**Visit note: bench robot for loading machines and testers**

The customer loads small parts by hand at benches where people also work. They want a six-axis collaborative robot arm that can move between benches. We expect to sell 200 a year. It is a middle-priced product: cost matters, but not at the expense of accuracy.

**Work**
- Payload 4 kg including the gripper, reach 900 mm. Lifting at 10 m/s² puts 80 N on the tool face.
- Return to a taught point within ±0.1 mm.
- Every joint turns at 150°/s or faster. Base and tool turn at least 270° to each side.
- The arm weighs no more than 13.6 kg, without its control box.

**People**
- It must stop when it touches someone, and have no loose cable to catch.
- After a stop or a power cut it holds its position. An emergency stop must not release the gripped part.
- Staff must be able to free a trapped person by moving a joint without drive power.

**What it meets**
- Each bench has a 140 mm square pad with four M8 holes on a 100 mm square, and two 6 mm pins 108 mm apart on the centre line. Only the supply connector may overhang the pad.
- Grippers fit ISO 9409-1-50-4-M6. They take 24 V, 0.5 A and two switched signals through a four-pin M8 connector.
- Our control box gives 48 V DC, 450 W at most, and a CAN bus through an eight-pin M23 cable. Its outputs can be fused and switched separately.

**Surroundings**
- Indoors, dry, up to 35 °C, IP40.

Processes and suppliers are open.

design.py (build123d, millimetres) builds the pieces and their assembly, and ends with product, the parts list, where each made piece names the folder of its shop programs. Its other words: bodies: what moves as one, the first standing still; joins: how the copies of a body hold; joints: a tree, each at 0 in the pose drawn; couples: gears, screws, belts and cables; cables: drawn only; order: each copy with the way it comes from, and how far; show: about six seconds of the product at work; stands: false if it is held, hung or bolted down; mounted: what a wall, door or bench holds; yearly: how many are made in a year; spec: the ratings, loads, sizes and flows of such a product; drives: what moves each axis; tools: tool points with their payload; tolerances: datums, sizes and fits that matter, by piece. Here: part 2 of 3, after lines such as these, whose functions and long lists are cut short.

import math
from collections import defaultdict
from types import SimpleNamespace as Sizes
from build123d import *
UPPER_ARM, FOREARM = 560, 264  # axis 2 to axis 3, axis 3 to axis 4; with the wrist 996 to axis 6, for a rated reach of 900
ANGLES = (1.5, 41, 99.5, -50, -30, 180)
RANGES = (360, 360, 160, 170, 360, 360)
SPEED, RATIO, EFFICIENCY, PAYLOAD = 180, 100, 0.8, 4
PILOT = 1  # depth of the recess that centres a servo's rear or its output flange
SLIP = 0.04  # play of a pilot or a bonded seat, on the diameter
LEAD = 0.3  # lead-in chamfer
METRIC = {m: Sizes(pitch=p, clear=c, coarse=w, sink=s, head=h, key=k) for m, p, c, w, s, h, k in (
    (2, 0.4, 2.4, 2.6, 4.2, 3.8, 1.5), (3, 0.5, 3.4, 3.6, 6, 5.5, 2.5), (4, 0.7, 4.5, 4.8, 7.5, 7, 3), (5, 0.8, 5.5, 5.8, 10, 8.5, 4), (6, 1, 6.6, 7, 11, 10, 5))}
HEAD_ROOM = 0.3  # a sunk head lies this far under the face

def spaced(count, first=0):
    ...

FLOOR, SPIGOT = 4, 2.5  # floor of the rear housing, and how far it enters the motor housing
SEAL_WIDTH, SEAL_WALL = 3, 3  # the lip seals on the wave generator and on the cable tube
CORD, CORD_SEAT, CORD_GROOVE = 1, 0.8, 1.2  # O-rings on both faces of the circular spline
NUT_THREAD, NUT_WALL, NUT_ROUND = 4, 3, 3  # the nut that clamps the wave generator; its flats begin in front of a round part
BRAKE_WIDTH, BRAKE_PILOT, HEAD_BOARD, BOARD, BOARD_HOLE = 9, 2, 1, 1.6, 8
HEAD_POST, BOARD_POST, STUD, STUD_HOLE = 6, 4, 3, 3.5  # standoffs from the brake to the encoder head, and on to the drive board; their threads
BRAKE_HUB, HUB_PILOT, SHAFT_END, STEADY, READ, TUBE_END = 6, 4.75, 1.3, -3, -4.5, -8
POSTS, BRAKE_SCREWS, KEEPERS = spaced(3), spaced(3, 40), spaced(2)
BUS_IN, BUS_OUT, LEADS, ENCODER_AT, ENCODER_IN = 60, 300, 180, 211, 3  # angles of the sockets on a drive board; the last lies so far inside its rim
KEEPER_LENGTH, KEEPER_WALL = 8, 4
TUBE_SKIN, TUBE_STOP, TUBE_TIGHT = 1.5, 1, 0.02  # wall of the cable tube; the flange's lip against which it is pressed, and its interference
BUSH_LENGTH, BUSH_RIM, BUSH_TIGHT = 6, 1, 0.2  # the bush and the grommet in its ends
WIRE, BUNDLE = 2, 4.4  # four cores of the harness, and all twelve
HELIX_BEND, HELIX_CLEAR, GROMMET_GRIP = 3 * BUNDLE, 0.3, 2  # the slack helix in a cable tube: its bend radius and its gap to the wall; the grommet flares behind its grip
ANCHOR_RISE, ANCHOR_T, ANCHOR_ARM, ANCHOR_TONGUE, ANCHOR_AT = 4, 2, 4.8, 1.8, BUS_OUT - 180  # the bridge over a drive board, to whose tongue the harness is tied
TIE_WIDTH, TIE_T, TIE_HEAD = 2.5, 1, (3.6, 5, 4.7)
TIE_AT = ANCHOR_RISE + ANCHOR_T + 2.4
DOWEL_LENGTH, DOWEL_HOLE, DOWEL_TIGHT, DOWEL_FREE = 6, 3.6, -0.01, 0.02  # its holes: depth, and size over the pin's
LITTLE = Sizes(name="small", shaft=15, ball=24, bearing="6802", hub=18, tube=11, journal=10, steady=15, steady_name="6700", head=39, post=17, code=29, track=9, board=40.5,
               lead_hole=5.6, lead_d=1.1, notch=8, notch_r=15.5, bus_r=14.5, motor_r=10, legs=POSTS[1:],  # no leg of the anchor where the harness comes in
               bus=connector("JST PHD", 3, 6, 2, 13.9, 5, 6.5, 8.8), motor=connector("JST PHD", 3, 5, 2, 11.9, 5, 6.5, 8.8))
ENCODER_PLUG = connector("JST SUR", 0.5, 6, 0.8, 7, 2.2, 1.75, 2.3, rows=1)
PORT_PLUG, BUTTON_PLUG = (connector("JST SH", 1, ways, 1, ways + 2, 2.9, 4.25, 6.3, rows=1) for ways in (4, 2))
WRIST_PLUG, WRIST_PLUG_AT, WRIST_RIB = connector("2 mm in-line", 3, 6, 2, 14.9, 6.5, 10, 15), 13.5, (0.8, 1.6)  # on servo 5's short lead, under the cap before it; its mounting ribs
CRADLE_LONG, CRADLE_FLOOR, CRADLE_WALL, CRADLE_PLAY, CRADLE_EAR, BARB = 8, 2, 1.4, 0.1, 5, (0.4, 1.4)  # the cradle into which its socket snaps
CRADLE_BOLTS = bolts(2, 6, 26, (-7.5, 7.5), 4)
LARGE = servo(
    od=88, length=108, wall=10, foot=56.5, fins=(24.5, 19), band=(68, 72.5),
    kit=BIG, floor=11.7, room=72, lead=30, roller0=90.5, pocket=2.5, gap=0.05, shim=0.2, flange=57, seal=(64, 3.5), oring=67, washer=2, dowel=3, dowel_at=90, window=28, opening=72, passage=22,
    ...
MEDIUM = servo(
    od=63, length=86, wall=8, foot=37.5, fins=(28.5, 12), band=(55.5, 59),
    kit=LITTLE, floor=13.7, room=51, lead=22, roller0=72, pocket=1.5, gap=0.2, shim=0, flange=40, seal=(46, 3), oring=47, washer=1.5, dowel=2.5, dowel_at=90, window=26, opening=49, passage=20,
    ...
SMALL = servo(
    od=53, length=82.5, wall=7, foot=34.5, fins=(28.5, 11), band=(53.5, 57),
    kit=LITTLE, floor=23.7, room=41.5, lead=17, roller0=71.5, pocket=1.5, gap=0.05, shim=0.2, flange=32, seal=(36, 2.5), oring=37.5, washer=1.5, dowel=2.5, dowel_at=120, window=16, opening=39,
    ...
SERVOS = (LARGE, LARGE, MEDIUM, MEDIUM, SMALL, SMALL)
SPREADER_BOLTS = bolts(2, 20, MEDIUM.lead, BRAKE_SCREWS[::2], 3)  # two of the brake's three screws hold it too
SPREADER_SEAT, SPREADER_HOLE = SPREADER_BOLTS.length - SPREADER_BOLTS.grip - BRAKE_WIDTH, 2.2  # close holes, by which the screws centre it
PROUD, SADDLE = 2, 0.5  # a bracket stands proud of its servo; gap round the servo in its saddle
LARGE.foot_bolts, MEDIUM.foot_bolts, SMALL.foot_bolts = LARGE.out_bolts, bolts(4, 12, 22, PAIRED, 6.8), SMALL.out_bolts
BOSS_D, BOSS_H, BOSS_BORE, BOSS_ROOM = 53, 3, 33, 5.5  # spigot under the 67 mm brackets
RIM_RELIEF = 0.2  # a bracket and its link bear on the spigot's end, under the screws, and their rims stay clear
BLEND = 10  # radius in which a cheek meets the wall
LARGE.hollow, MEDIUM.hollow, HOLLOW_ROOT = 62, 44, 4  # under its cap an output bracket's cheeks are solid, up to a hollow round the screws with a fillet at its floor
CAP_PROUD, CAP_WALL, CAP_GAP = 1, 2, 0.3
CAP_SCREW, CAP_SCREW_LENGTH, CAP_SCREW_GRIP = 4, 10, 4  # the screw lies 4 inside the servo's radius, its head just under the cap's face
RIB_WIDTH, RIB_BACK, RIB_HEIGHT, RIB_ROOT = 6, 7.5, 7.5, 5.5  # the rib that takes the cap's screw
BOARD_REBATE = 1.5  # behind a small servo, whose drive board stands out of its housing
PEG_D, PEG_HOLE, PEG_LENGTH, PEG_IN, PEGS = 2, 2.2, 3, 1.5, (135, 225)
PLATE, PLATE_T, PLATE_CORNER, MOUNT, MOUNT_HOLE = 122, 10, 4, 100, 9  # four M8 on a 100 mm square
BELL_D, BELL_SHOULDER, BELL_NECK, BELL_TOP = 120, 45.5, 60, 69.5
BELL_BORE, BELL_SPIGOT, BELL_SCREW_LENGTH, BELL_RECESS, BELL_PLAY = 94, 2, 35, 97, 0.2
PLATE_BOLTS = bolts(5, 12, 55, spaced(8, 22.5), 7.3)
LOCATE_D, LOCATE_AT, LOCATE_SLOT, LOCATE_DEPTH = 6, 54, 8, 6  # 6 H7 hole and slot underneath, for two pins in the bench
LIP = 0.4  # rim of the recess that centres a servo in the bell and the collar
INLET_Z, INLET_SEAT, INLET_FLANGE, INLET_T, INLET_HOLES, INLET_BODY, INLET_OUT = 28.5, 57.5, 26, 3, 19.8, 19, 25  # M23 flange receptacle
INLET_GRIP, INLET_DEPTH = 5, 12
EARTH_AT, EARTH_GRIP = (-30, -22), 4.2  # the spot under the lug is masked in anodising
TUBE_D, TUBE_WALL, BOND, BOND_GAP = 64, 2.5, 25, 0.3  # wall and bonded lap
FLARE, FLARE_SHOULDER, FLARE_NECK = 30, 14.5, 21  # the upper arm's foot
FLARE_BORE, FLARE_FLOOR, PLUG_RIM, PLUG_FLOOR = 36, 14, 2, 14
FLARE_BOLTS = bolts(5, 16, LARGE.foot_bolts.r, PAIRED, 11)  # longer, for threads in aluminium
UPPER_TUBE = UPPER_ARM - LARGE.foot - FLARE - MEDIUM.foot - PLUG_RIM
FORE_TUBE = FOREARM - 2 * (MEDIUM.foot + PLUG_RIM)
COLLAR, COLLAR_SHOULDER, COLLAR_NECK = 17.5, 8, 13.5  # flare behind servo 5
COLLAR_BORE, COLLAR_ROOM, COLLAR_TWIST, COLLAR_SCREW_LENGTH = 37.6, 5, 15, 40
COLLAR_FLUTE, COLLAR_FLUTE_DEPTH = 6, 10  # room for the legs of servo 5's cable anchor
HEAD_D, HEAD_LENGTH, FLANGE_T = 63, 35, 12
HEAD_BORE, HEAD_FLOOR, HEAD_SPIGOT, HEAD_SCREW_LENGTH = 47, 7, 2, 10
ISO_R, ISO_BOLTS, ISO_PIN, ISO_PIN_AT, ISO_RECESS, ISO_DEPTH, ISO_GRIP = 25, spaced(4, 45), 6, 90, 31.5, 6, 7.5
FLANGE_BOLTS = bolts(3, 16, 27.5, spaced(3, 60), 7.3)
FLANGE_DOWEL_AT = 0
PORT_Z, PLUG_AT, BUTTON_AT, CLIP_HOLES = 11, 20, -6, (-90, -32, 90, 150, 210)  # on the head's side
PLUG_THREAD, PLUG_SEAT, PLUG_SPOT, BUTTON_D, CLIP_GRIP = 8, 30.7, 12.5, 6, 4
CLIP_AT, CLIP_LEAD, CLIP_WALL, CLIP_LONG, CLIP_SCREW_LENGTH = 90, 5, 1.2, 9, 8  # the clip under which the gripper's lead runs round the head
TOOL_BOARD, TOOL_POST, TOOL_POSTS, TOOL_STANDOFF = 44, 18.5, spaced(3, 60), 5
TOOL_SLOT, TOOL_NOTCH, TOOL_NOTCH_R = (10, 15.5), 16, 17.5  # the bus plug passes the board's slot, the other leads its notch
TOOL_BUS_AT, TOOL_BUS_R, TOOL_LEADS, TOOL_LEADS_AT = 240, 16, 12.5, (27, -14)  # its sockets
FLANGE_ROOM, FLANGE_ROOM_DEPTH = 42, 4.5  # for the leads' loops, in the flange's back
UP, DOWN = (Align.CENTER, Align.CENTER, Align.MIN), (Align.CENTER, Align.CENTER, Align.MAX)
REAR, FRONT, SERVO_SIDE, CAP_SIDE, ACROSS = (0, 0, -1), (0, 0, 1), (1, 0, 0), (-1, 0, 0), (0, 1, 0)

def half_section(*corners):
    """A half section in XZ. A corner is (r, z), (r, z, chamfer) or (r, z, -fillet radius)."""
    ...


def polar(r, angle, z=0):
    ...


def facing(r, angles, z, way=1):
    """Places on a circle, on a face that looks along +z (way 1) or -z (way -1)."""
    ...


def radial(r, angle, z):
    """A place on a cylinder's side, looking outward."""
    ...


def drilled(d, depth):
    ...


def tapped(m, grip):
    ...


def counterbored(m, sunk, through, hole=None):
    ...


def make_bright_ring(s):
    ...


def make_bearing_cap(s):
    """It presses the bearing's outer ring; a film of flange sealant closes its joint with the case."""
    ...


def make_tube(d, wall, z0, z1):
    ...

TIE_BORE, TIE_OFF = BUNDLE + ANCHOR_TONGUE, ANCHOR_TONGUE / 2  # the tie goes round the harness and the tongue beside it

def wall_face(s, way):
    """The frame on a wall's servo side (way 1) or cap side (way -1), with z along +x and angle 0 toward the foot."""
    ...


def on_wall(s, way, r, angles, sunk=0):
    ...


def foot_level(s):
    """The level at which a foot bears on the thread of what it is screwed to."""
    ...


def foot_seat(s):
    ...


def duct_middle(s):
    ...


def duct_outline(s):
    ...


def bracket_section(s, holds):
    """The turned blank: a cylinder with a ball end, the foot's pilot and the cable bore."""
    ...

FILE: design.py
def ribbed_saddle(s):
    """The floor of the saddle under the cap, round the rib."""
    r, half = s.r + SADDLE, RIB_WIDTH / 2
    root = Vector(half + RIB_ROOT, -math.sqrt((r - RIB_ROOT) ** 2 - (half + RIB_ROOT) ** 2))  # centre of the rib's fillet
    with BuildSketch(Plane.YZ.offset(-s.wall / 2)) as floor:
        with BuildLine():
            Polyline((0, RIB_HEIGHT - r), (half, RIB_HEIGHT - r), (half, root.Y))
            RadiusArc((half, root.Y), root.normalized() * r, -RIB_ROOT)
            ThreePointArc(root.normalized() * r, (r, 0), (0, r))
            mirror(about=Plane.YZ)
        make_face()
    return floor.sketch


def beside_wall(s, way, far, gap=0):
    """The room on a wall's servo side (way 1) or cap side (way -1), seen across: along the wall, round the blend, and down the cheeks at 45 degrees."""
    w = s.wall / 2
    return half_section((way * w, gap - w, -BLEND), (way * w, far), (way * far, far), (way * far, gap - far))


def cradle_screws():
    return on_wall(MEDIUM, -1, CRADLE_BOLTS.r, [180 + a for a in CRADLE_BOLTS.angles])


def make_bracket(s, holds):
    """holds: "rear" if a servo's housing is bolted to the wall, "output" if its output flange is."""
    w, far, f = s.wall / 2, s.r + PROUD + 1, s.foot_bolts
    with BuildPart() as part:
        revolve(bracket_section(s, holds), axis=Axis.Z)
        for side in (1, -1):
            extrude(beside_wall(s, side, far), amount=far, both=True, mode=Mode.SUBTRACT)
        with BuildSketch(Plane.YZ.offset(w), Plane.YZ.offset(RIB_BACK - s.r - far)):  # saddles
            Circle(s.r + SADDLE)
        extrude(amount=far, mode=Mode.SUBTRACT)
        if holds == "rear":
            extrude(ribbed_saddle(s), amount=far, dir=CAP_SIDE, mode=Mode.SUBTRACT)
        else:
            revolve(half_section((-w, 0), (-w, s.hollow / 2, -HOLLOW_ROOT), (-far, s.hollow / 2), (-far, 0)), axis=Axis.X, mode=Mode.SUBTRACT)
            extrude(duct_outline(s), amount=-foot_level(s), mode=Mode.SUBTRACT)
            if s is MEDIUM:
                with Locations(*cradle_screws()):
                    tapped(CRADLE_BOLTS.m, CRADLE_BOLTS.grip)
        with Locations(rib_end(s)):
            tapped(2, CAP_SCREW_GRIP)
        with Locations(*on_wall(s, -1, s.r - PEG_IN, PEGS)):
            drilled(PEG_HOLE, PEG_LENGTH + 0.5)
        b, pilot, opening, pin, sunk = wall_holes(s, holds)
        with Locations(wall_face(s, 1)):
            drilled(pilot, PILOT)
            drilled(opening, s.wall)
            if opening < s.kit.board and holds == "rear":
                drilled(s.room, PILOT + BOARD_REBATE)
        with Locations(*on_wall(s, -1, b.r, b.angles, -HOLLOW_ROOT)):
            counterbored(b.m, HOLLOW_ROOT + sunk, HOLLOW_ROOT + s.wall, METRIC[b.m].coarse)
        with Locations(*on_wall(s, 1, b.r, [pin], PILOT)):
            drilled(s.dowel + DOWEL_FREE, DOWEL_HOLE)
        with Locations(*facing(f.r, f.angles, 0)):
            counterbored(f.m, -foot_seat(s), s.foot + BOSS_H)
        with Locations(*facing(f.r, [0], foot_level(s), -1)):
            drilled(s.dowel + DOWEL_FREE, DOWEL_HOLE)
    return part.part


def wall_holes(s, holds):
    """Bolt circle, pilot, opening, angle of the dowel, and depth of the counterbores."""
    if holds == "rear":
        return s.rear_bolts, s.od + SLIP, s.opening, s.dowel_at, s.wall + s.rear_seat
    return s.out_bolts, s.flange, s.passage, 180, s.length + s.wall - s.out_seat


def cap_body(s, r):
    """Half a cylinder under a quarter ball, cut to the bracket's wall and cheeks."""
    far = 2 * s.r
    with BuildPart() as body:
        with BuildSketch(Plane.XZ):
            with BuildLine():
                CenterArc((0, 0), r, 0, 90)
                Polyline((0, r), (0, -far), (r, -far), (r, 0))
            make_face()
        revolve(axis=Axis.Z)
        extrude(beside_wall(s, -1, far, CAP_GAP), amount=far, both=True, mode=Mode.INTERSECT)
    return body.part


def rib_end(s):
    return Pos(RIB_BACK - s.r, 0, CAP_SCREW - s.r) * Rot(0, -90, 0)


def cap_screw_at(s):
    """Under the head of a cap's screw."""
    return rib_end(s) * Pos(0, 0, CAP_SCREW_LENGTH - CAP_SCREW_GRIP)


def make_cap(s):
    r = s.r + CAP_PROUD
    pegs = on_wall(s, -1, s.r - PEG_IN, PEGS)
    with BuildPart() as part:
        add(cap_body(s, r))
        add(cap_body(s, r - CAP_WALL), mode=Mode.SUBTRACT)
        with Locations(rib_end(s)):
            Cone(2.8, 3, RIB_BACK - 0.5, align=UP)  # boss of the screw
        with Locations(*pegs):
            Cone(1.1, 1.3, 0.4 * r, align=UP)  # ribs behind the pegs
        with BuildSketch(Plane.XZ):
            with BuildLine():
                CenterArc((0, 0), r, 0, 90)
                Polyline((0, r), (0, -2 * r), (r, -2 * r), (r, 0))
            make_face()
        revolve(axis=Axis.Z, mode=Mode.INTERSECT)
        with Locations(*pegs):
            Cylinder(PEG_D / 2, PEG_LENGTH, align=DOWN)
        with Locations(cap_screw_at(s)):
            Cone(2.1, 2.25, RIB_BACK, align=UP, mode=Mode.SUBTRACT)
            drilled(METRIC[2].clear, RIB_BACK)
    return part.part


# ======================================================================== base, tubes and tool head
def locating_slot():
    with BuildSketch() as slot:
        with Locations((0, -LOCATE_AT)):
            SlotOverall(LOCATE_SLOT, LOCATE_D, rotation=90)
    return slot.sketch


def make_base_plate():
    b = PLATE_BOLTS
    with BuildPart() as part:
        with BuildSketch():
            RectangleRounded(PLATE, PLATE, PLATE_CORNER)
            with GridLocations(MOUNT, MOUNT, 2, 2):
                Circle(MOUNT_HOLE / 2, mode=Mode.SUBTRACT)
        extrude(amount=PLATE_T)
        with Locations((0, 0, PLATE_T)):
            drilled(BELL_RECESS, BELL_SPIGOT + 0.5)
        with Locations(*facing(b.r, b.angles, 0, -1)):
            counterbored(b.m, b.m + HEAD_ROOM, PLATE_T)
        with Locations((*EARTH_AT, PLATE_T - BELL_SPIGOT - 0.5)):
            tapped(4, EARTH_GRIP)
        with Locations(*facing(b.r, [0], PLATE_T)):
            drilled(LARGE.dowel + DOWEL_TIGHT, DOWEL_HOLE)
        with Locations(*facing(LOCATE_AT, [90], 0, -1)):
            drilled(LOCATE_D, LOCATE_DEPTH)
        extrude(locating_slot(), amount=LOCATE_DEPTH, mode=Mode.SUBTRACT)
    return part.part


def inlet_screws():
    return [Pos(-INLET_SEAT, y, INLET_Z + z) * Rot(0, -90, 0) for y in (-INLET_HOLES / 2, INLET_HOLES / 2) for z in (-INLET_HOLES / 2, INLET_HOLES / 2)]


def inlet_flat():
    with BuildSketch(Plane.YZ.offset(-INLET_SEAT)) as flat:
        with Locations((0, INLET_Z)):
            RectangleRounded(INLET_FLANGE + 3, INLET_FLANGE + 3, 3.5)
    return flat.sketch


BELL_SEAT = BELL_TOP + LARGE.rear_seat + LARGE.rear_bolts.length - BELL_SCREW_LENGTH


def make_base_bell():
    s, r, bore, low = LARGE, BELL_D / 2, BELL_BORE / 2, PLATE_T - BELL_SPIGOT
    with BuildPart() as part:
        revolve(half_section(
            (bore, low), ((BELL_RECESS - BELL_PLAY) / 2, low, LEAD), ((BELL_RECESS - BELL_PLAY) / 2, PLATE_T), (PLATE / 2 - 0.1, PLATE_T), (PLATE / 2 - 0.1, PLATE_T + 0.4), (r, PLATE_T + 1.5, -2),
            (r, BELL_SHOULDER, -18), (s.r + LIP, BELL_NECK, -12), (s.r + LIP, BELL_TOP), (s.r + SLIP / 2, BELL_TOP), (s.r + SLIP / 2, BELL_TOP - PILOT), (s.opening / 2, BELL_TOP - PILOT, LEAD),
            (s.opening / 2, BELL_SEAT), (s.r + 1, BELL_SEAT), (bore, BELL_SEAT - 4)), axis=Axis.Z)
        with Locations(*facing(s.rear_bolts.r, s.rear_bolts.angles, BELL_TOP - PILOT)):
            drilled(METRIC[s.rear_bolts.m].clear, BELL_TOP - PILOT - BELL_SEAT)
        with Locations(*facing(s.rear_bolts.r, [s.dowel_at], BELL_TOP - PILOT)):
            drilled(s.dowel + DOWEL_FREE, DOWEL_HOLE)
        with Locations(*facing(PLATE_BOLTS.r, PLATE_BOLTS.angles, PLATE_T, -1)):
            tapped(PLATE_BOLTS.m, PLATE_BOLTS.grip)
        with Locations(*facing(PLATE_BOLTS.r, [0], PLATE_T, -1)):
            drilled(s.dowel + DOWEL_FREE, DOWEL_HOLE)
        extrude(inlet_flat(), amount=-5, mode=Mode.SUBTRACT)
        with Locations(Pos(-INLET_SEAT, 0, INLET_Z) * Rot(0, -90, 0)):
            drilled(INLET_BODY + 0.5, INLET_DEPTH)
        with Locations(*inlet_screws()):
            tapped(3, INLET_GRIP)
    return part.part


def make_inlet_shell():
    with BuildPart() as part:
        with BuildSketch():
            RectangleRounded(INLET_FLANGE, INLET_FLANGE, 3)
            with GridLocations(INLET_HOLES, INLET_HOLES, 2, 2):
                Circle(1.6, mode=Mode.SUBTRACT)
        extrude(amount=INLET_T)
        revolve(half_section(
            (0, -INLET_DEPTH), (INLET_BODY / 2, -INLET_DEPTH, 0.5), (INLET_BODY / 2, INLET_T), (10.8, INLET_T), (10.8, 8, 0.5), (9.5, 8), (9.5, 10), (10.2, 10), (10.2, 16), (9.5, 16), (9.5, 17.5),
            (10.8, 17.5, 0.5), (10.8, 21, 0.5), (9.8, 21), (9.8, INLET_OUT, 0.4), (0, INLET_OUT)), axis=Axis.Z)
        Hole(8)
    return part.part


def make_inlet_insert():
    with BuildPart() as part:
        with Locations((0, 0, -INLET_DEPTH)):
            Cylinder(8, INLET_OUT + INLET_DEPTH - 6, align=UP)
        with Locations((0, 0, INLET_OUT - 6)):
            with PolarLocations(5.5, 8):
                Cylinder(1, 5, align=UP)  # motor line, logic line, CAN high, CAN low, screen, 0 V, safe line, earth
    return part.part


def make_earth_lug():
    with BuildPart() as part:
        with BuildSketch():
            Circle(4)
            Rectangle(9, 4, align=(Align.MIN, Align.CENTER))
            Circle(2.15, mode=Mode.SUBTRACT)
        extrude(amount=0.8)
        with Locations(Pos(7, 0, 2.3) * Rot(0, 90, 0)):
            Cylinder(2.2, 9, align=UP)
    return part.part


TUBE_SEAT = TUBE_D / 2 - TUBE_WALL - BOND_GAP / 2


def make_arm_foot():
    s, f, r, top = LARGE, FLARE_BOLTS, TUBE_D / 2, FLARE + BOND
    with BuildPart() as part:
        revolve(half_section(
            (FLARE_BORE / 2, -PILOT, 0.5), ((s.flange - SLIP) / 2, -PILOT, LEAD), ((s.flange - SLIP) / 2, RIM_RELIEF), (s.r, RIM_RELIEF), (s.r, FLARE_SHOULDER, -12), (r, FLARE_NECK, -10), (r, FLARE), (TUBE_SEAT, FLARE), (TUBE_SEAT, top, 1),
            (TUBE_SEAT - 2.5, top), (TUBE_SEAT - 2.5, FLARE_FLOOR), (FLARE_BORE / 2, FLARE_FLOOR, 0.5)), axis=Axis.Z)
        with Locations(*facing(f.r, f.angles, -PILOT, -1)):
            tapped(f.m, f.grip)
        with Locations(*facing(f.r, [180], -PILOT, -1)):
            drilled(s.dowel + DOWEL_TIGHT, DOWEL_HOLE)
    return part.part


def make_tube_plug():
    f, top = MEDIUM.foot_bolts, PLUG_RIM + BOND
    with BuildPart() as part:
        revolve(half_section(
            (BOSS_BORE / 2, BOSS_H, 0.5), (BOSS_D / 2, BOSS_H), (BOSS_D / 2, 0, LEAD), (TUBE_D / 2, 0), (TUBE_D / 2, PLUG_RIM), (TUBE_SEAT, PLUG_RIM), (TUBE_SEAT, top, 1),
            (TUBE_SEAT - 2, top), (TUBE_SEAT - 2, PLUG_FLOOR), (BOSS_BORE / 2, PLUG_FLOOR, 0.5)), axis=Axis.Z)
        with Locations(*facing(f.r, f.angles, BOSS_H, -1)):
            tapped(f.m, f.grip)
        with Locations(*facing(f.r, [0], BOSS_H, -1)):
            drilled(MEDIUM.dowel + DOWEL_TIGHT, DOWEL_HOLE)
    return part.part


def make_upper_tube():
    return make_tube(TUBE_D, TUBE_WALL, 0, UPPER_TUBE)


def make_forearm_tube():
    return make_tube(TUBE_D, TUBE_WALL, 0, FORE_TUBE)


COLLAR_SEAT = COLLAR + SMALL.rear_seat + SMALL.rear_bolts.length - COLLAR_SCREW_LENGTH


def make_wrist_collar():
    s, f, top = SMALL, MEDIUM.foot_bolts, COLLAR - PILOT
    with BuildPart() as part:
        revolve(half_section(
            (COLLAR_BORE / 2, BOSS_H), (BOSS_D / 2, BOSS_H), (BOSS_D / 2, 0, LEAD), (TUBE_D / 2, 0), (TUBE_D / 2, COLLAR_SHOULDER, -9), (s.r + LIP, COLLAR_NECK, -7), (s.r + LIP, COLLAR),
            (s.r + SLIP / 2, COLLAR), (s.r + SLIP / 2, top), (s.room / 2, top), (s.room / 2, top - BOARD_REBATE), (COLLAR_BORE / 2, top - COLLAR_ROOM)), axis=Axis.Z)
        with Locations(*facing(f.r, f.angles, BOSS_H, -1)):
            tapped(f.m, f.grip)
        with Locations(*facing(f.r, [180], BOSS_H, -1)):
            drilled(MEDIUM.dowel + DOWEL_TIGHT, DOWEL_HOLE)
        with Locations(*facing(s.rear_bolts.r, [a + COLLAR_TWIST for a in s.rear_bolts.angles], 0, -1)):
            counterbored(s.rear_bolts.m, COLLAR_SEAT, top)
        with Locations(*facing(s.rear_bolts.r, [s.dowel_at + COLLAR_TWIST], top)):
            drilled(s.dowel + DOWEL_FREE, DOWEL_HOLE)
        with Locations(*facing(s.kit.post, [a + COLLAR_TWIST for a in s.kit.legs], top)):
            drilled(COLLAR_FLUTE, COLLAR_FLUTE_DEPTH)
    return part.part


HEAD_TOP = HEAD_LENGTH - FLANGE_T


def make_tool_head():
    s, r = SMALL, HEAD_D / 2
    with BuildPart() as part:
        revolve(half_section(
            (s.window / 2, PILOT, 0.5), (s.flange / 2, PILOT), (s.flange / 2, 0, LEAD), (r, 0, 0.8), (r, HEAD_TOP), (HEAD_BORE / 2, HEAD_TOP, LEAD), (HEAD_BORE / 2, HEAD_FLOOR), (s.window / 2, HEAD_FLOOR, 0.5)), axis=Axis.Z)
        with Locations(*facing(s.out_bolts.r, s.out_bolts.angles, HEAD_FLOOR)):
            drilled(METRIC[s.out_bolts.m].clear, HEAD_FLOOR)
        with Locations(*facing(s.out_bolts.r, [0], PILOT, -1)):
            drilled(s.dowel + DOWEL_FREE, DOWEL_HOLE)
        with Locations(*facing(TOOL_POST, TOOL_POSTS, 0, -1)):
            drilled(2, HEAD_FLOOR)
        with Locations(*facing(FLANGE_BOLTS.r, FLANGE_BOLTS.angles, HEAD_TOP)):
            tapped(FLANGE_BOLTS.m, FLANGE_BOLTS.grip)
        with Locations(*facing(FLANGE_BOLTS.r, [FLANGE_DOWEL_AT], HEAD_TOP)):
            drilled(s.dowel + DOWEL_TIGHT, DOWEL_HOLE)
        with Locations(radial(r, PLUG_AT, PORT_Z)):
            drilled(PLUG_SPOT, r - PLUG_SEAT)
            drilled(PLUG_THREAD, 9)
        with Locations(radial(r, BUTTON_AT, PORT_Z)):
            drilled(BUTTON_D, 9)  # M6 x 0.5
        with Locations(*[radial(r, a, PORT_Z) for a in CLIP_HOLES]):
            tapped(4, CLIP_GRIP)  # one takes the lead clip; the others are for more clips or a guard
    return part.part


def make_tool_flange():
    r, b, seat, back = HEAD_D / 2, FLANGE_BOLTS, (HEAD_BORE - SLIP) / 2, HEAD_TOP - HEAD_SPIGOT
    with BuildPart() as part:
        revolve(half_section(
            (0, back + FLANGE_ROOM_DEPTH), (FLANGE_ROOM / 2, back + FLANGE_ROOM_DEPTH, -1), (FLANGE_ROOM / 2, back, LEAD), (seat, back, LEAD), (seat, HEAD_TOP), (r, HEAD_TOP), (r, HEAD_LENGTH, 0.6), (ISO_RECESS / 2, HEAD_LENGTH, LEAD),
            (ISO_RECESS / 2, HEAD_LENGTH - ISO_DEPTH), (0, HEAD_LENGTH - ISO_DEPTH)), axis=Axis.Z)
        with Locations(*facing(ISO_R, ISO_BOLTS, HEAD_LENGTH)):
            tapped(6, ISO_GRIP)
        with Locations(*facing(ISO_R, [ISO_PIN_AT], HEAD_LENGTH)):
            drilled(ISO_PIN, ISO_DEPTH + 1)
        with Locations(*facing(b.r, b.angles, HEAD_LENGTH)):
            counterbored(b.m, b.m + HEAD_ROOM, FLANGE_T)
        with Locations(*facing(b.r, [FLANGE_DOWEL_AT], HEAD_TOP, -1)):
            drilled(SMALL.dowel + DOWEL_FREE, DOWEL_HOLE)
    return part.part


def make_lead_clip():
    """Open toward the head, it is screwed down over the gripper's lead. z = 0 is the head's side, and the lead lies toward -x, nearer the tool face."""
    pad, edge, top = CLIP_SCREW_LENGTH - CLIP_GRIP, METRIC[4].head / 2 + 0.5, CLIP_LEAD + CLIP_WALL
    near = -edge - CLIP_WALL
    far = near - CLIP_LEAD
    end = far - CLIP_WALL
    with BuildPart() as part:
        extrude(half_section(
            (edge, -1), (edge, pad, -0.5), (-edge, pad), (-edge, top, -0.5), (end, top, -1), (end, -1), (far, -1), (far, CLIP_LEAD), (near, CLIP_LEAD), (near, -1)), amount=CLIP_LONG / 2, both=True)
        with Locations(Pos(0, 0, -HEAD_D / 2) * Rot(0, 90, 0)):
            Cylinder(HEAD_D / 2, 40, mode=Mode.SUBTRACT)  # its seat follows the head's side
        with Locations((0, 0, pad)):
            drilled(METRIC[4].clear, pad + 1)
    return part.part


def make_tool_board():
    with BuildPart() as part:
        with BuildSketch():
            Circle(TOOL_BOARD / 2)
            RectangleRounded(*TOOL_SLOT, 1, rotation=TOOL_BUS_AT, mode=Mode.SUBTRACT)
            with Locations(Rot(0, 0, (PLUG_AT + BUTTON_AT) / 2) * Pos(TOOL_NOTCH_R, 0)):
                RectangleRounded(10, TOOL_NOTCH, 1, align=(Align.MIN, Align.CENTER), mode=Mode.SUBTRACT)
            with Locations(*[polar(TOOL_POST, a) for a in TOOL_POSTS]):
                Circle(1.1, mode=Mode.SUBTRACT)
        extrude(amount=BOARD)
    return part.part


def make_tool_connector():
    with BuildPart() as part:
        with BuildSketch():
            RegularPolygon(5, 6, major_radius=False)
        extrude(amount=3)
        revolve(half_section((0, -7), (PLUG_THREAD / 2, -7, 0.4), (PLUG_THREAD / 2, 10, 0.5), (2.9, 10), (2.9, 4), (0, 4)), axis=Axis.Z)
        with Locations((0, 0, 4)):
            with PolarLocations(1.7, 4, 45):
                Cylinder(0.5, 5, align=UP)
    return part.part


def make_button():
    with BuildPart() as part:
        revolve(half_section((0, -8), (BUTTON_D / 2, -8, LEAD), (BUTTON_D / 2, 0), (3.5, 0), (3.5, 2, -1.2), (0, 2)), axis=Axis.Z)
    return part.part


# ======================================================================== where everything goes
def behind(bracket, s):
    """The frame of a servo whose output is bolted to this bracket's wall."""
    return bracket * Pos(s.wall / 2 + s.length, 0, 0) * Rot(0, -90, 0)


def span(s):
    return s.length + s.wall


BASE = Rot(0, 0, -ANGLES[0])
SHOULDER = Pos(0, 0, BELL_TOP + LARGE.length + LARGE.foot)
UPPER = SHOULDER * Pos(span(LARGE), 0, 0) * Rot(ANGLES[1], 0, 0)
FORE = UPPER * Pos(-span(MEDIUM), 0, UPPER_ARM) * Rot(ANGLES[2], 0, 0)
WRIST = FORE * Pos(span(MEDIUM), 0, FOREARM) * Rot(ANGLES[3], 0, 0)
HAND = WRIST * Pos(0, 0, MEDIUM.foot + COLLAR + SMALL.length + SMALL.foot) * Rot(0, 0, ANGLES[4])
BRACKETS = (SHOULDER, UPPER * Rot(0, 180, 0), UPPER * Pos(0, 0, UPPER_ARM) * Rot(0, 0, 180), FORE * Rot(180, 0, 0), FORE * Pos(0, 0, FOREARM), WRIST * Rot(0, 180, 0), HAND)
HOUSINGS = (BASE * Pos(0, 0, BELL_TOP), BRACKETS[0] * wall_face(LARGE, 1), BRACKETS[2] * wall_face(MEDIUM, 1), BRACKETS[4] * wall_face(MEDIUM, 1),
            WRIST * Pos(0, 0, MEDIUM.foot + COLLAR) * Rot(0, 0, COLLAR_TWIST), BRACKETS[6] * wall_face(SMALL, 1))
OUTPUTS = (Pos(0, 0, BELL_TOP), behind(BRACKETS[1], LARGE), behind(BRACKETS[3], MEDIUM), behind(BRACKETS[5], MEDIUM),
           HAND * Pos(0, 0, -SMALL.foot - SMALL.length), HOUSINGS[5] * Rot(0, 0, ANGLES[5]))
TOOL = OUTPUTS[5] * Pos(0, 0, SMALL.length)
LINKS = ("base", "shoulder", "upper arm", "forearm", "wrist", "hand", "tool")
AXES = [f"axis {n}" for n in range(1, 7)]

places, bodies, joins, order, joints, couples, drives, cables = defaultdict(list), defaultdict(list), [], [], [], [], [], []


def point(frame, *xyz):
    return [round(v, 3) for v in (frame * Pos(*xyz)).position]


def way(frame, *xyz):
    return [round(v, 6) for v in ((frame * Pos(*xyz)).position - frame.position).normalized()]


def put(piece, body, frame, spots=(Location(),)):
    """Places copies of a piece on a body, and gives their names."""
    names = []
    for spot in spots:
        places[piece].append(frame * spot)
        names.append(f"{piece}-{len(places[piece])}")
    bodies[body] += names
    return names


def screws(body, frame, b, z, sign=1, length=None, twist=0):
    return put(f"Screw M{b.m}x{length or b.length}", body, frame, facing(b.r, [a + twist for a in b.angles], z, sign))


def step(copies, frame, xyz, travel=60):
    return {"put": copies, "from": way(frame, *xyz), "travel": travel}


def group(name, *steps):
    order.append({"group": name, "steps": list(steps)})
    return ["@" + name]


def join(how, a, *others):
    joins.extend([copy, a[0], how] for copies in others for copy in copies)


def socket_at(s, r, angle):
    return Pos(polar(r, angle, s.board0)) * Rot(0, 0, angle) * Rot(180, 0, 0)


def plug_in(name, body, frame, spots=(Location(),), kind=""):
    """Places sockets with their plugs, which latch or click in and pull out by hand."""
    sockets, plugs = put(f"{name} socket{kind}", body, frame, spots), put(f"{name} plug{kind}", body, frame, spots)
    joins.extend([plug, socket, "press"] for plug, socket in zip(plugs, sockets))
    return sockets, plugs

def build_servo(n):
    """Places servo n, with its joint, drive and order of assembly; gives the finished group."""
    s, at, out, fixed, moved, spun = SERVOS[n], HOUSINGS[n], OUTPUTS[n], LINKS[n], LINKS[n + 1], f"rotor {n + 1}"
    k, size, kit, back, turning_back = s.kit, f" {s.od}", f" {s.kit.name}", at * Pos(0, 0, s.brake0), out * Pos(0, 0, s.brake0)
    housing, cover, ring, case, cap, stator, coils, spline = (put(name + size, fixed, at) for name in (
        "Motor housing", "Rear housing", "Bright ring", "Gear case", "Bearing cap", "Stator", "Windings", "Circular spline"))
    shaft, rotor, cam = (put(name + size, spun, at) for name in ("Motor shaft", "Rotor", "Wave generator"))
    flange, disc, cup, washer, tube = (put(name + size, moved, out) for name in ("Output flange", "Thrust disc", "Flexspline", "Cup washer", "Cable tube"))
    pins = put(f"Pin {s.pins.d}x{s.pins.length}", moved, out, facing(s.pins.r, s.pins.angles, s.pin0))
    race, rollers = put("Roller bearing outer" + size, fixed, at * Pos(0, 0, s.roller0)), put("Roller bearing inner" + size, moved, out * Pos(0, 0, s.roller0))
    shim, inner_shim = put("Shim" + size, fixed, at) if s.shim else [], put("Inner shim" + size, moved, out)
    seats = (Pos(0, 0, s.ball0), Pos(0, 0, s.ball1))
    outer, inner = put("Ball bearing outer" + kit, fixed, at, seats), put("Ball bearing inner" + kit, spun, at, seats)
    steady = put("Tube bearing outer" + kit, spun, back * Pos(0, 0, STEADY)) + put("Tube bearing inner" + kit, moved, turning_back * Pos(0, 0, STEADY))
    nut = put("Cam nut" + kit, spun, at * Pos(0, 0, s.spline1))
    seal = put("Lip seal" + size, fixed, at * Pos(0, 0, s.front - s.seal[1]))
    input_seal = put("Input seal" + kit, fixed, at, facing(0, [0], s.seal0 + SEAL_WIDTH, -1))
    tube_seal = put("Tube seal" + kit, spun, at, facing(0, [0], s.spline1 + NUT_THREAD + SEAL_WIDTH, -1))
    cords = put("O-ring" + size, fixed, at, (Pos(0, 0, s.spline0 - CORD_SEAT / 2), Pos(0, 0, s.spline1 + CORD_SEAT / 2)))
    bush, grommet = put("Cable bush" + kit, moved, out, facing(0, [0], s.tube0, -1)), put("Grommet" + kit, moved, out * Pos(0, 0, s.face))
    sleeve = put("Lead sleeve" + kit, fixed, at, facing(s.lead, [LEADS], s.floor - FLOOR))
    brake, lining, head = put("Brake" + size, fixed, back), put("Brake disc" + size, spun, back), put("Encoder head" + kit, fixed, back)
    fast_hub, fast = put("Motor ring hub" + kit, spun, back), put("Motor code ring" + kit, spun, back)
    slow_hub, slow = put("Output ring hub" + kit, moved, turning_back), put("Output code ring" + kit, moved, turning_back)
    board, star = put("Drive board" + kit, fixed, at * Pos(0, 0, s.board0)), at * socket_at(s, 0, ANCHOR_AT)
    anchor, tie = put("Cable anchor" + kit, fixed, star), put("Cable tie", fixed, star * Pos(TIE_OFF, 0, TIE_AT))
    sockets, plugs = (sum(copies, []) for copies in zip(
        plug_in("Bus", fixed, at, [socket_at(s, k.bus_r, a) for a in (BUS_IN, BUS_OUT)], kit), plug_in("Motor", fixed, at, [socket_at(s, k.motor_r, LEADS)], kit),
        plug_in("Encoder", fixed, at, [socket_at(s, k.board / 2 - ENCODER_IN, ENCODER_AT)])))
    rear_pin = put(f"Dowel {s.dowel}", fixed, at, facing(s.rear_bolts.r, [s.dowel_at], -PILOT - DOWEL_LENGTH / 2))
    out_pin = put(f"Dowel {s.dowel}", moved, out, facing(s.out_bolts.r, [0], s.face - DOWEL_LENGTH / 2))
    cooling, brake_screws = [], BRAKE_SCREWS
    if s is MEDIUM:
        spreader, pad = put("Heat spreader", fixed, back), put("Thermal pad", fixed, back)
        join("glue", spreader, pad)
        cooling = [step(copies, at, REAR) for copies in (spreader, screws(fixed, back, SPREADER_BOLTS, -SPREADER_SEAT, -1), pad)]
        brake_screws = [a for a in BRAKE_SCREWS if a not in SPREADER_BOLTS.angles]

    join("glue", housing, stator)
    join("glue", cover, outer[:1])
    join("glue", shaft, rotor)
    join("glue", case, ring)
    join("glue", fast_hub, fast, steady[:1])
    join("glue", slow_hub, slow)
    join("press", shaft, inner)
    join("press", housing, outer[1:])
    join("press", cover, rear_pin, sleeve)
    join("press", flange, tube, pins, out_pin)
    join("press", disc, pins)
    join("press", cup, pins)
    join("press", tube, bush, grommet)
    join("press", cap, seal)
    join("press", housing, input_seal)
    join("press", nut, tube_seal)
    join("solder", board, sockets)
    join("tie", anchor, tie)

    spindle = group(f"rotor {n + 1} on its shaft", {"put": shaft}, step(rotor, at, REAR), step(inner[:1] + outer[:1], at, REAR))
    sealed_nut = group(f"cam nut {n + 1} with its seal", {"put": nut}, step(tube_seal, at, FRONT))
    motor = group(  # the rear bearing's compound cures while a ground gauge in the skirt holds the wave generator's journal true; this then runs within 0.02 of the circular spline's middle
        f"motor {n + 1}", {"put": housing}, step(inner[1:] + outer[1:], at, REAR), step(stator + coils, at, REAR), step(spindle, at, REAR, 80), step(cover, at, REAR), step(sleeve, at, REAR),
        step(put(f"Screw M2x{KEEPER_LENGTH}", fixed, at, facing(s.rear_bolts.r, KEEPERS, s.split - KEEPER_WALL, -1)), at, REAR),
        step(input_seal, at, FRONT), step(cam, at, FRONT), step(sealed_nut, at, FRONT), step(cords[:1], at, FRONT))
    output = group(f"flange {n + 1} with its tube", {"put": flange}, step(tube, at, REAR), step(out_pin, at, FRONT), step(inner_shim, at, REAR, 140))
    # Flange, thrust disc and flexspline come as a marked set: screwed together on their pilot, reamed as one, parted and washed.
    # Here two fitter's screws draw the three down on the bearing, and only then are the pins pressed in; the washer and its own screws follow.
    gear = group(  # the circular spline meshes with the flexspline while this is still round
        f"gear {n + 1}", {"put": case}, step(race + rollers, at, FRONT), *([step(shim, at, FRONT)] if shim else []), step(cap, at, FRONT), step(seal, at, FRONT), step(output, at, FRONT, 140),
        step(disc, at, REAR, 120), step(cup, at, REAR, 120), step(pins, at, REAR, 120), step(washer, at, REAR, 120), step(screws(moved, out, s.cup_bolts, s.cup_seat, -1), at, REAR, 120),
        step(ring, at, REAR, 120), step(cords[1:], at, REAR, 120), step(spline, at, REAR, 120))
    fast_unit = group(f"motor ring {n + 1} on its hub", {"put": fast_hub}, step(fast, at, REAR))
    slow_unit = group(f"output ring {n + 1} on its hub", {"put": slow_hub}, step(slow, at, FRONT))
    drive = group(f"drive board {n + 1}", {"put": board}, step(sockets, at, REAR))
    whole = group(  # the wave generator enters last, turned slowly, with the motor housing's skirt as its guide
        f"servo {n + 1}", {"put": gear}, step(motor, at, REAR, 120), step(screws(fixed, at, s.gear_bolts, s.gear_seat), at, FRONT, 80),
        step(brake + lining, at, REAR), step(put("Screw M2x12", fixed, at, facing(s.lead, brake_screws, s.brake0, -1)), at, REAR),
        step(fast_unit, at, REAR), step(steady, at, REAR), step(slow_unit, at, REAR), step(bush, at, REAR),
        step(put(f"Standoff {HEAD_POST}", fixed, at, facing(k.post, POSTS, s.brake0, -1)), at, REAR), step(head, at, REAR),
        step(put(f"Standoff {BOARD_POST}", fixed, at, facing(k.post, POSTS, s.head0, -1)), at, REAR), *cooling, step(drive, at, REAR), step(anchor, at, REAR),
        step(put("Screw M2x10", fixed, at, facing(k.post, k.legs, s.board0 - ANCHOR_RISE - ANCHOR_T, -1))
             + put("Screw M2x4", fixed, at, facing(k.post, [a for a in POSTS if a not in k.legs], s.board0, -1)), at, REAR),
        step(plugs, at, REAR), {"put": tie, "in_place": "tied"}, step(grommet, at, FRONT), step(rear_pin, at, REAR))

    axis, drawn = way(at, *FRONT), (ANGLES[0], ANGLES[1], -ANGLES[2], ANGLES[3], ANGLES[4], 0)[n]  # servo 3 looks the other way
    joints.append({"name": AXES[n], "type": "hinge", "on": fixed, "moves": moved, "at": point(at, 0, 0, s.roller0), "axis": axis, "range": [-RANGES[n] - drawn, RANGES[n] - drawn]})
    joints.append({"name": spun, "type": "hinge", "on": fixed, "moves": spun, "at": point(at, 0, 0, s.ball1), "axis": axis})
    couples.append({"follows": spun, "drive": AXES[n], "ratio": -RATIO, "between": cam + cup, "unit": True})
    drives.append({"joint": AXES[n], "by": stator + rotor, "rated": s.rated, "peak": s.peak, "speed": SPEED, "brake": True})
    return whole


def bracket(n, piece, s, body, length=None):
    """Places bracket n, and gives it with the step that screws its foot down."""
    return put(piece, body, BRACKETS[n]), step(screws(body, BRACKETS[n], s.foot_bolts, foot_seat(s), 1, length), BRACKETS[n], FRONT, 110)


def link_end(n, piece, s, body, seat, length=None):
    """The steps that pin and screw bracket n to the end of a link."""
    pin = put(f"Dowel {s.dowel}", body, BRACKETS[n], facing(s.foot_bolts.r, [0], foot_level(s) - DOWEL_LENGTH / 2))
    join("press", seat, pin)
    placed, screwed = bracket(n, piece, s, body, length)
    return [step(pin, BRACKETS[n], FRONT), step(placed, BRACKETS[n], FRONT), screwed]


def mount_servo(n, frame):
    s = SERVOS[n]
    return [step(servos[n], frame, SERVO_SIDE, 80), step(screws(LINKS[n], HOUSINGS[n], s.rear_bolts, s.rear_seat, -1), frame, CAP_SIDE, 90)]


def mount_link(n, link, frame):
    s = SERVOS[n]
    return [step(link, frame, CAP_SIDE, 80), step(screws(LINKS[n + 1], OUTPUTS[n], s.out_bolts, s.out_seat), frame, CAP_SIDE, 70)]


servos = [build_servo(n) for n in range(6)]

plate, bell = put("Base plate", "base", BASE), put("Base bell", "base", BASE)
INLET = BASE * Pos(-INLET_SEAT, 0, INLET_Z) * Rot(0, -90, 0)
EARTH = BASE * Pos(*EARTH_AT, PLATE_T - BELL_SPIGOT - 0.5) * Rot(0, 0, 90)
plate_pin = put(f"Dowel {LARGE.dowel}", "base", BASE, facing(PLATE_BOLTS.r, [0], PLATE_T - DOWEL_LENGTH / 2))
join("press", plate, plate_pin)
sole = group("earthed plate", {"put": plate}, step(plate_pin, BASE, FRONT), step(put("Earth lug", "base", EARTH), BASE, FRONT), step(put("Screw M4x5", "base", EARTH * Pos(0, 0, 0.8)), BASE, FRONT))
column = group(
    "column", {"put": bell}, step(servos[0], BASE, FRONT), step(screws("base", HOUSINGS[0], LARGE.rear_bolts, BELL_SEAT - BELL_TOP, -1, BELL_SCREW_LENGTH), BASE, REAR, 110),
    step(put("Base connector", "base", INLET) + put("Base connector insert", "base", INLET), INLET, FRONT),
    step(put("Screw M3x8", "base", BASE, [at * Pos(0, 0, INLET_T) for at in inlet_screws()]), INLET, FRONT),
    step(sole, BASE, REAR), step(screws("base", BASE, PLATE_BOLTS, PLATE_BOLTS.m + HEAD_ROOM, -1), BASE, REAR))

shoulder, shoulder_screws = bracket(0, "Housing bracket 92", LARGE, "shoulder")

foot, pipe = put("Arm foot", "upper arm", UPPER * Pos(0, 0, LARGE.foot)), put("Upper arm tube", "upper arm", UPPER * Pos(0, 0, LARGE.foot + FLARE))
end = put("Tube plug", "upper arm", BRACKETS[2] * Pos(0, 0, -MEDIUM.foot) * Rot(180, 0, 0))
join("glue", pipe, foot, end)  # epoxy, in a fixture that clocks both ends by their dowel holes
upper_arm = group("bonded upper arm", {"put": pipe}, step(foot, UPPER, REAR), step(end, UPPER, FRONT),
                  *link_end(1, "Output bracket 92", LARGE, "upper arm", foot, FLARE_BOLTS.length), *link_end(2, "Housing bracket 67", MEDIUM, "upper arm", end))

pipe = put("Forearm tube", "forearm", FORE * Pos(0, 0, MEDIUM.foot + PLUG_RIM))
ends = put("Tube plug", "forearm", Location(), [BRACKETS[n] * Pos(0, 0, -MEDIUM.foot) * Rot(180, 0, 0) for n in (3, 4)])
join("glue", pipe, ends)
forearm = group("bonded forearm", {"put": pipe}, step(ends[:1], FORE, REAR), step(ends[1:], FORE, FRONT),
                *link_end(3, "Output bracket 67", MEDIUM, "forearm", ends[:1]), *link_end(4, "Housing bracket 67", MEDIUM, "forearm", ends[1:]))

collar = put("Wrist collar", "wrist", WRIST * Pos(0, 0, MEDIUM.foot))
wrist = group(
    "wrist with servo 5", {"put": collar}, step(servos[4], WRIST, FRONT),
    step(screws("wrist", HOUSINGS[4], SMALL.rear_bolts, COLLAR_SEAT - COLLAR, -1, COLLAR_SCREW_LENGTH), WRIST, REAR), *link_end(5, "Output bracket 67", MEDIUM, "wrist", collar))
CRADLE = BRACKETS[5] * Pos(-MEDIUM.wall / 2, 0, 0) * Rot(0, -90, 0)
COUPLER = CRADLE * Pos(WRIST_PLUG_AT, -WRIST_PLUG.high / 2, CRADLE_FLOOR + WRIST_PLUG.wide / 2) * Rot(-90, 0, -90)  # it lies across the wall, with both wire faces free
cradle, (wrist_socket, wrist_plug) = put("Wrist cradle", "wrist", CRADLE), plug_in("Wrist", "wrist", COUPLER)
join("snap", cradle, wrist_socket)

hand, hand_screws = bracket(6, "Housing bracket 57", SMALL, "hand")

TOOL_PCB = TOOL * Pos(0, 0, HEAD_FLOOR + TOOL_STANDOFF)
PORT, BUTTON = TOOL * radial(PLUG_SEAT, PLUG_AT, PORT_Z), TOOL * radial(HEAD_D / 2, BUTTON_AT, PORT_Z)
CLIP = TOOL * radial(HEAD_D / 2, CLIP_AT, PORT_Z)
head, button, board = put("Tool head", "tool", TOOL), put("Guide button", "tool", BUTTON), put("Tool board", "tool", TOOL_PCB)
TOOL_BUS = TOOL_PCB * Rot(0, 0, TOOL_BUS_AT) * Pos(TOOL_BUS_R, 0, BOARD + LITTLE.bus.wide / 2) * Rot(0, -90, 0)
PORT_SOCKET, BUTTON_SOCKET = (TOOL_PCB * Rot(0, 0, a) * Pos(TOOL_LEADS, 0, BOARD) for a in TOOL_LEADS_AT)
socket, plug = put("Bus socket angled", "tool", TOOL_BUS), put("Bus plug small", "tool", TOOL_BUS)
port_socket, port_plug = plug_in("Port", "tool", PORT_SOCKET)
button_socket, button_plug = plug_in("Button", "tool", BUTTON_SOCKET)
join("solder", board, socket, port_socket, button_socket)
join("press", socket, plug)  # it clicks in
flange_pin = put(f"Dowel {SMALL.dowel}", "tool", TOOL, facing(FLANGE_BOLTS.r, [FLANGE_DOWEL_AT], HEAD_TOP - DOWEL_LENGTH / 2))
join("press", head, flange_pin)
fitted_head = group("tool head with its fittings", {"put": head}, step(flange_pin, TOOL, FRONT), step(put("Tool connector", "tool", PORT), PORT, FRONT, 20), step(button, BUTTON, FRONT, 20))
tool_board = group("tool board with its sockets", {"put": board}, step(socket + port_socket + button_socket, TOOL, FRONT))

order += [
    {"put": column}, step(shoulder, SHOULDER, FRONT), shoulder_screws, *mount_servo(1, BRACKETS[0]), *mount_link(1, upper_arm, BRACKETS[1]),
    *mount_servo(2, BRACKETS[2]), *mount_link(2, forearm, BRACKETS[3]), *mount_servo(3, BRACKETS[4]), *mount_link(3, wrist, BRACKETS[5]),
    step(cradle, CRADLE, FRONT), step(screws("wrist", CRADLE, CRADLE_BOLTS, CRADLE_FLOOR), CRADLE, FRONT), step(wrist_socket, CRADLE, FRONT), step(wrist_plug, COUPLER, FRONT, 12),
    step(hand, HAND, FRONT), hand_screws, *mount_servo(5, BRACKETS[6]),
    step(fitted_head, TOOL, FRONT), step(screws("tool", TOOL, SMALL.out_bolts, HEAD_FLOOR, 1, HEAD_SCREW_LENGTH), TOOL, FRONT),
    step(put(f"Standoff {TOOL_STANDOFF}", "tool", TOOL, facing(TOOL_POST, TOOL_POSTS, HEAD_FLOOR)), TOOL, FRONT), step(tool_board, TOOL, FRONT),
    step(put("Screw M2x4", "tool", TOOL_PCB, facing(TOOL_POST, TOOL_POSTS, BOARD)), TOOL, FRONT), step(plug, TOOL_BUS, FRONT, 7), step(port_plug + button_plug, TOOL, FRONT),
    step(put("Tool flange", "tool", TOOL), TOOL, FRONT),
    step(screws("tool", TOOL, FLANGE_BOLTS, HEAD_LENGTH - FLANGE_BOLTS.m - HEAD_ROOM), TOOL, FRONT),
    step(put("Lead clip", "tool", CLIP), CLIP, FRONT, 20), step(put(f"Screw M4x{CLIP_SCREW_LENGTH}", "tool", CLIP * Pos(0, 0, CLIP_SCREW_LENGTH - CLIP_GRIP)), CLIP, FRONT, 20)]
for frame, s, body in zip(BRACKETS, (LARGE, LARGE, MEDIUM, MEDIUM, MEDIUM, MEDIUM, SMALL), (LINKS[n] for n in (1, 2, 2, 3, 3, 4, 5))):
    order += [step(put(f"Cap {s.od}", body, frame), frame, CAP_SIDE, 50), step(put(f"Screw M2x{CAP_SCREW_LENGTH}", body, frame * cap_screw_at(s)), frame, CAP_SIDE, 20)]


# ======================================================================== cables
# The control box feeds three 48 V lines and their return through the base connector. It holds their fuses, two contactors in series, and the braking shunt on the arm's side of these.
# Motor line, 10 A: the bridges. The controller shares the box's 450 W between the axes. Each drive board clamps this line.
# Safe line, 2 A: the six brakes (48 V, 5 W each), and on each drive board the 12 V, 0.05 A of the gate drivers. Nothing in the arm feeds it, a turning motor included.
# Logic line, 1 A: 3.3 V, 0.1 A on each board (controller, CAN, encoders), and the tool's 24 V, 0.5 A.
# The two-channel stop button opens the motor line and the safe line, and a break contact of each contactor ties the arm's safe line to 0 V: the gates go dead and every brake falls in, whatever the controllers do.
# The logic line stays on, so the tool keeps its grip. If it has chafed through to the safe line, that tie blows its fuse and the brakes still fall in.
# Every drive measures the safe line (R22 to R24) and reports it. Before each start the box lifts the tie with the line still off, and starts only if it and all six drives read under 5 V.
# The box's hold-to-run release button changes the safe line alone over from 0 V to 48 V: the chosen axis's brake opens, and the axis is moved by hand with no drive power.
# Before it closes Q7 for this, that axis's controller turns on the three lower switches of its bridges: they short the motor's leads, so that the axis sinks slowly.
# One harness of twelve 0.34 mm2 cores (0.05 mm strands in FEP) runs from drive board to drive board (J1 in, J2 out) through the hollow shafts, as three loose quads without a jacket:
# the motor line's four (2.5 A a core and pin at the fuse's 10 A); the safe line with three of 0 V; the logic line, the CAN pair and the fourth of 0 V. In every bus plug only 0 V pins adjoin the safe line's.
# Each quad is drawn as one wire, as are the two cores of a phase and the twisted pairs
# In each servo the harness lies in a greased slack helix between the anchor's tie and the grommet, wound on a rod with the axis at mid-range. The helix holds 3 mm more core than the straight way
# in the small servos, 4 in the medium and 10 in the large; a full turn of the axis takes up 0.6 mm at most, so no core is pulled. The harness is threaded before its far plug is loaded;
# that plug passes every bore of the links, so a servo is changed with its harness. Servo 5 is closed in with its J1 plugged, and a short lead brings that to the wrist socket.
# Each motor: three half bridges on its own board, three leads to J3. At rated and peak torque, rms: 9 and 13 A on axes 1 and 2 (pins 17 A); 4.1 and 5.7 A on 3 and 4, 1.9 and 4.7 A on 5 and 6 (pins 6 A).
# The boards are sized for the peak's crest, 18.5 and 8 A. At 180 deg/s and rated torque the warm windings ask 41, 36 and 22 V of the 48.
# Each brake: J3, fed from the safe line through Q7, which the controller closes, and Q8, which the safe line itself holds closed. When either opens, D1 lets the coil's voltage reverse to 100 V, and the brake bites in 10 to 20 ms.
# Each of a board's two shunts is read from both its pads, by tracks of their own. Each motor's thermistor: J3 to an analogue input. Another thermistor, on each drive board beside J1, has an input of its own: at 80 °C the controller stops the arm on its brakes. Each pair of encoders: a flat lead through the board's notch to J4.
# Each drive stores its count of whole turns whenever its brake falls in; an axis is zeroed with its flange's dowel in a fixture, and the code rings' offsets are stored.
# Tool connector (24 V, 0 V, two outputs): J2 of the tool board. Guide button: J3 of the tool board. Earth: base connector to its own screw in the base plate. There is no fan.
def wire(d, finish, path, aside=0, above=0):
    """One wire along a path of (body, frame, point, direction, sideways), moved aside from its middle and above it."""
    def moved(p, to, side):
        up = Vector(to).cross(Vector(side)).normalized()
        return Vector(p) + up.cross(Vector(to)).normalized() * aside + up * above

    cables.append({"d": d, "finish": finish + " plastic", "through": [[body, point(frame, *moved(p, to, side)), way(frame, *to)] for body, frame, p, to, side in path]})


def harness(path):
    for angle, colour in zip(spaced(3), ("red", "yellow", "black")):  # motor line; logic line, CAN pair and 0 V; safe line and 0 V
        wire(WIRE, colour, path, *tuple(polar((BUNDLE - WIRE) / 2, angle))[:2])


def plug_top(s):
    return s.board0 - s.kit.bus.mated


def into_board(n):
    s = SERVOS[n]
    return [(LINKS[n], HOUSINGS[n], polar(s.kit.bus_r, BUS_IN, plug_top(s)), FRONT, polar(1, BUS_IN - 30))]


def slack_helix(s):
    """The harness's middle in a cable tube, as (point, direction) at each quarter turn: it leaves the axis at the bush and is back on it at the grommet's grip."""
    r, z0, z1 = s.kit.tube / 2 - TUBE_SKIN - BUNDLE / 2 - HELIX_CLEAR, s.tube0 + BUSH_LENGTH / 2, s.face + BUSH_RIM - GROMMET_GRIP
    quarters = int((z1 - z0) / (math.pi / 2 * math.sqrt(r * (HELIX_BEND - r))))
    rise = (z1 - z0) / quarters
    spots = [polar(r * min(1, q / 2, (quarters - q) / 2), 90 * q, z0 + q * rise) for q in range(quarters + 1)]
    ways = [Vector(math.pi / 2 * (b - a).X, math.pi / 2 * (b - a).Y, 2 * rise) for a, b in zip(spots, spots[2:])]
    return list(zip(spots, [FRONT, *ways, FRONT]))


def through_servo(n, twist=0):
    """From the outgoing plug in a loop to the anchor, and in a slack helix along the cable tube, where the wires twist, to the output's face."""
    s, at, r, helix = SERVOS[n], HOUSINGS[n], SERVOS[n].kit.bus_r / 2, slack_helix(SERVOS[n])
    side, top = polar(1, BUS_OUT + 90), min(plug_top(s), s.board0 - TIE_AT - TIE_WIDTH / 2)
    ahead = Vector(way(at.inverse() * OUTPUTS[n] * Rot(0, 0, twist), 0, 1, 0))
    turn = (math.degrees(math.atan2(ahead.Y, ahead.X)) - BUS_OUT - 90 + 180) % 360 - 180
    return [(LINKS[n], at, polar(2 * r, BUS_OUT, plug_top(s)), REAR, side), (LINKS[n], at, polar(r, BUS_OUT, top - r), polar(-1, BUS_OUT), side),
            (LINKS[n], at, (0, 0, top), FRONT, side),
            *((LINKS[n + (f > 0.5)], at, p, to, polar(1, BUS_OUT + 90 + f * turn)) for q, (p, to) in enumerate(helix) for f in [q / (len(helix) - 1)]),
            (LINKS[n + 1], at, (0, 0, s.face + BUSH_RIM), FRONT, polar(1, BUS_OUT + 90 + turn))]


ENTRY = {88: ((-10, -0.5, -38), (-0.65, 0, 0.75)), 63: ((-6.5, -0.5, -24.5), (-0.65, 0, 0.75)), 53: ((-3.5, -1.5, -19.5), (-0.95, -0.35, 0.75))}  # where and which way the harness leaves a bracket's window


def up_to_board(b, n):
    """From the foot of bracket b, through its window, over the rib and under its cap, to the plug of servo n."""
    s, at = SERVOS[n], BRACKETS[b]
    loop, along, side, rear = 3 * WIRE + BUNDLE / 2, polar(1, BUS_IN + 60), polar(1, BUS_IN - 30), Vector(REAR)
    middle = polar(s.kit.bus_r, BUS_IN, plug_top(s)) - loop * along
    return [*([(LINKS[n], at, (0, 0, foot_level(s)), FRONT, ACROSS)] if s is MEDIUM else []), (LINKS[n], at, *ENTRY[s.od], ACROSS),
            (LINKS[n], HOUSINGS[n], middle + loop * (rear - along).normalized(), rear + along, side), (LINKS[n], HOUSINGS[n], middle + loop * rear, along, side)] + into_board(n)


def down_to_foot(b, n):
    """From the output of servo n, in a loop under the cap of bracket b, and out through the duct in its foot."""
    s, at = SERVOS[n], BRACKETS[b]
    w, loop = s.wall / 2, 0.3 * s.r
    return [(LINKS[n + 1], at, p, to, ACROSS) for p, to in (
        ((1 - w, 0, 0), CAP_SIDE), ((1 - w - loop, 0, -loop), REAR), ((duct_middle(s), 0, 6 - s.r), REAR), ((0, 0, -s.foot - BOND), REAR))]


def round_wrist(*stations):
    """A path under the wrist's cap, in planes along the bracket's wall."""
    return [("wrist", BRACKETS[5], (duct_middle(MEDIUM), y, z), (0, *to), SERVO_SIDE) for y, z, to in stations]


harness([("base", INLET, (0, 0, -INLET_DEPTH), REAR, ACROSS), ("base", BASE, (-10, 10, INLET_Z - 4), (1, 0.45, 0), (-0.45, 1, 0))] + into_board(0))
harness(through_servo(0) + up_to_board(0, 1))
harness(through_servo(1) + down_to_foot(1, 1) + [("upper arm", UPPER, (0, 0, UPPER_ARM / 2), FRONT, (1, 0, 0))] + up_to_board(2, 2))
harness(through_servo(2) + down_to_foot(3, 2) + [("forearm", FORE, (0, 0, FOREARM / 2), FRONT, (1, 0, 0))] + up_to_board(4, 3))
harness(through_servo(3) + [("wrist", BRACKETS[5], (-1, 0, 0), CAP_SIDE, ACROSS)] + round_wrist((9, -2, (1, -0.1)), (18, 5.5, (0, 1))) + [("wrist", COUPLER, (0, 0, WRIST_PLUG.mated), REAR, CAP_SIDE)])
harness([("wrist", COUPLER, (0, 0, 0), REAR, CAP_SIDE)] + round_wrist((-14, 4.5, (0, -1)), (-5, -12, (0.7, -1)), (3, -28, (0.2, -1))) + into_board(4))
harness(through_servo(4) + up_to_board(6, 5))
harness(through_servo(5, TOOL_BUS_AT) + [("tool", TOOL * Rot(0, 0, TOOL_BUS_AT), (0, 0, HEAD_FLOOR + 2), FRONT, ACROSS), ("tool", TOOL_BUS, (0, 0, LITTLE.bus.mated), REAR, ACROSS)])
wire(2.4, "green", [("base", INLET, (5, 0, -INLET_DEPTH), REAR, ACROSS), ("base", BASE, (-22, 14, 30), (0.4, 1, -0.3), FRONT), ("base", BASE, (-24, 26, 20), (-0.4, 0, -1), ACROSS),
                    ("base", BASE, (-30, 14, 10), (0, -1, 0), FRONT), ("base", EARTH, (16, 0, 2.3), CAP_SIDE, ACROSS)])
for s, at, body in zip(SERVOS, HOUSINGS, LINKS):
    k, pitch = s.kit, s.kit.lead_d + 0.1
    top, loop = s.board0 - k.motor.mated, (s.lead - k.motor_r) / 2
    tail = [(body, at, (-s.lead, 0, top), REAR, ACROSS), (body, at, (loop - s.lead, 0, top - loop), SERVO_SIDE, ACROSS), (body, at, (-k.motor_r, 0, top), FRONT, ACROSS)]
    for aside, colour in zip((-1.5, -0.5, 0.5, 1.5), ("brown", "blue", "grey", "white")):  # phases U, V, W and the thermistor's pair
        wire(k.lead_d, colour, [(body, at, (-s.lead, 0, s.stack0 - s.motor.head), REAR, ACROSS)] + tail, aside * pitch)
    wire(1, "orange", [(body, at, (-s.lead, 0, s.brake0 + 3), REAR, ACROSS)] + tail, k.notch / 2 - 0.7)  # the brake's pair
    notch, plug, top = Vector(-k.notch_r - 1.5, 0.3 - k.notch / 2), polar(k.board / 2 - ENCODER_IN, ENCODER_AT), s.board0 - ENCODER_PLUG.mated
    wire(0.5, "grey", [(body, at, p + Vector(0, 0, z), to, SERVO_SIDE) for p, z, to in (  # the encoders' flat lead
        (notch, s.head0, REAR), (notch, top, REAR), ((notch + plug) / 2, top - (plug - notch).length / 2, plug - notch), (plug, top, FRONT))])
for frame, depth, angle, socket, c, colours in ((PORT, 7, PLUG_AT, PORT_SOCKET, PORT_PLUG, ("brown", "blue", "white", "black")), (BUTTON, 8, BUTTON_AT, BUTTON_SOCKET, BUTTON_PLUG, ("red", "black"))):
    rise = [("tool", TOOL_PCB * Rot(0, 0, angle), (TOOL_NOTCH_R + 2, 0, z), FRONT, ACROSS) for z in (BOARD + 2, BOARD + c.mated)]
    over = ("tool", socket, ((TOOL_NOTCH_R + 2 - TOOL_LEADS) / 2, 0, c.mated + (TOOL_NOTCH_R + 2 - TOOL_LEADS) / 2), CAP_SIDE, ACROSS)
    for n, colour in enumerate(colours):
        wire(0.9, colour, [("tool", frame, (0, 0, -depth), REAR, ACROSS), *rise, over, ("tool", socket, (0, 0, c.mated), REAR, ACROSS)], n - (len(colours) - 1) / 2)


def copies(part, piece):
    return [at * part for at in places[piece]]


if __name__ == "__main__":
    assembly = Compound(children=[
        *copies(make_arm_foot(), "Arm foot"),  # Arm foot
        *copies(make_base_bell(), "Base bell"),  # Base bell
        *copies(make_base_plate(), "Base plate"),  # Base plate
        *copies(make_bearing_cap(SMALL), "Bearing cap 53"),  # Bearing cap 53
        *copies(make_bearing_cap(MEDIUM), "Bearing cap 63"),  # Bearing cap 63
        *copies(make_bearing_cap(LARGE), "Bearing cap 88"),  # Bearing cap 88
        *copies(make_bright_ring(SMALL), "Bright ring 53"),  # Bright ring 53
        *copies(make_bright_ring(MEDIUM), "Bright ring 63"),  # Bright ring 63
        *copies(make_bright_ring(LARGE), "Bright ring 88"),  # Bright ring 88
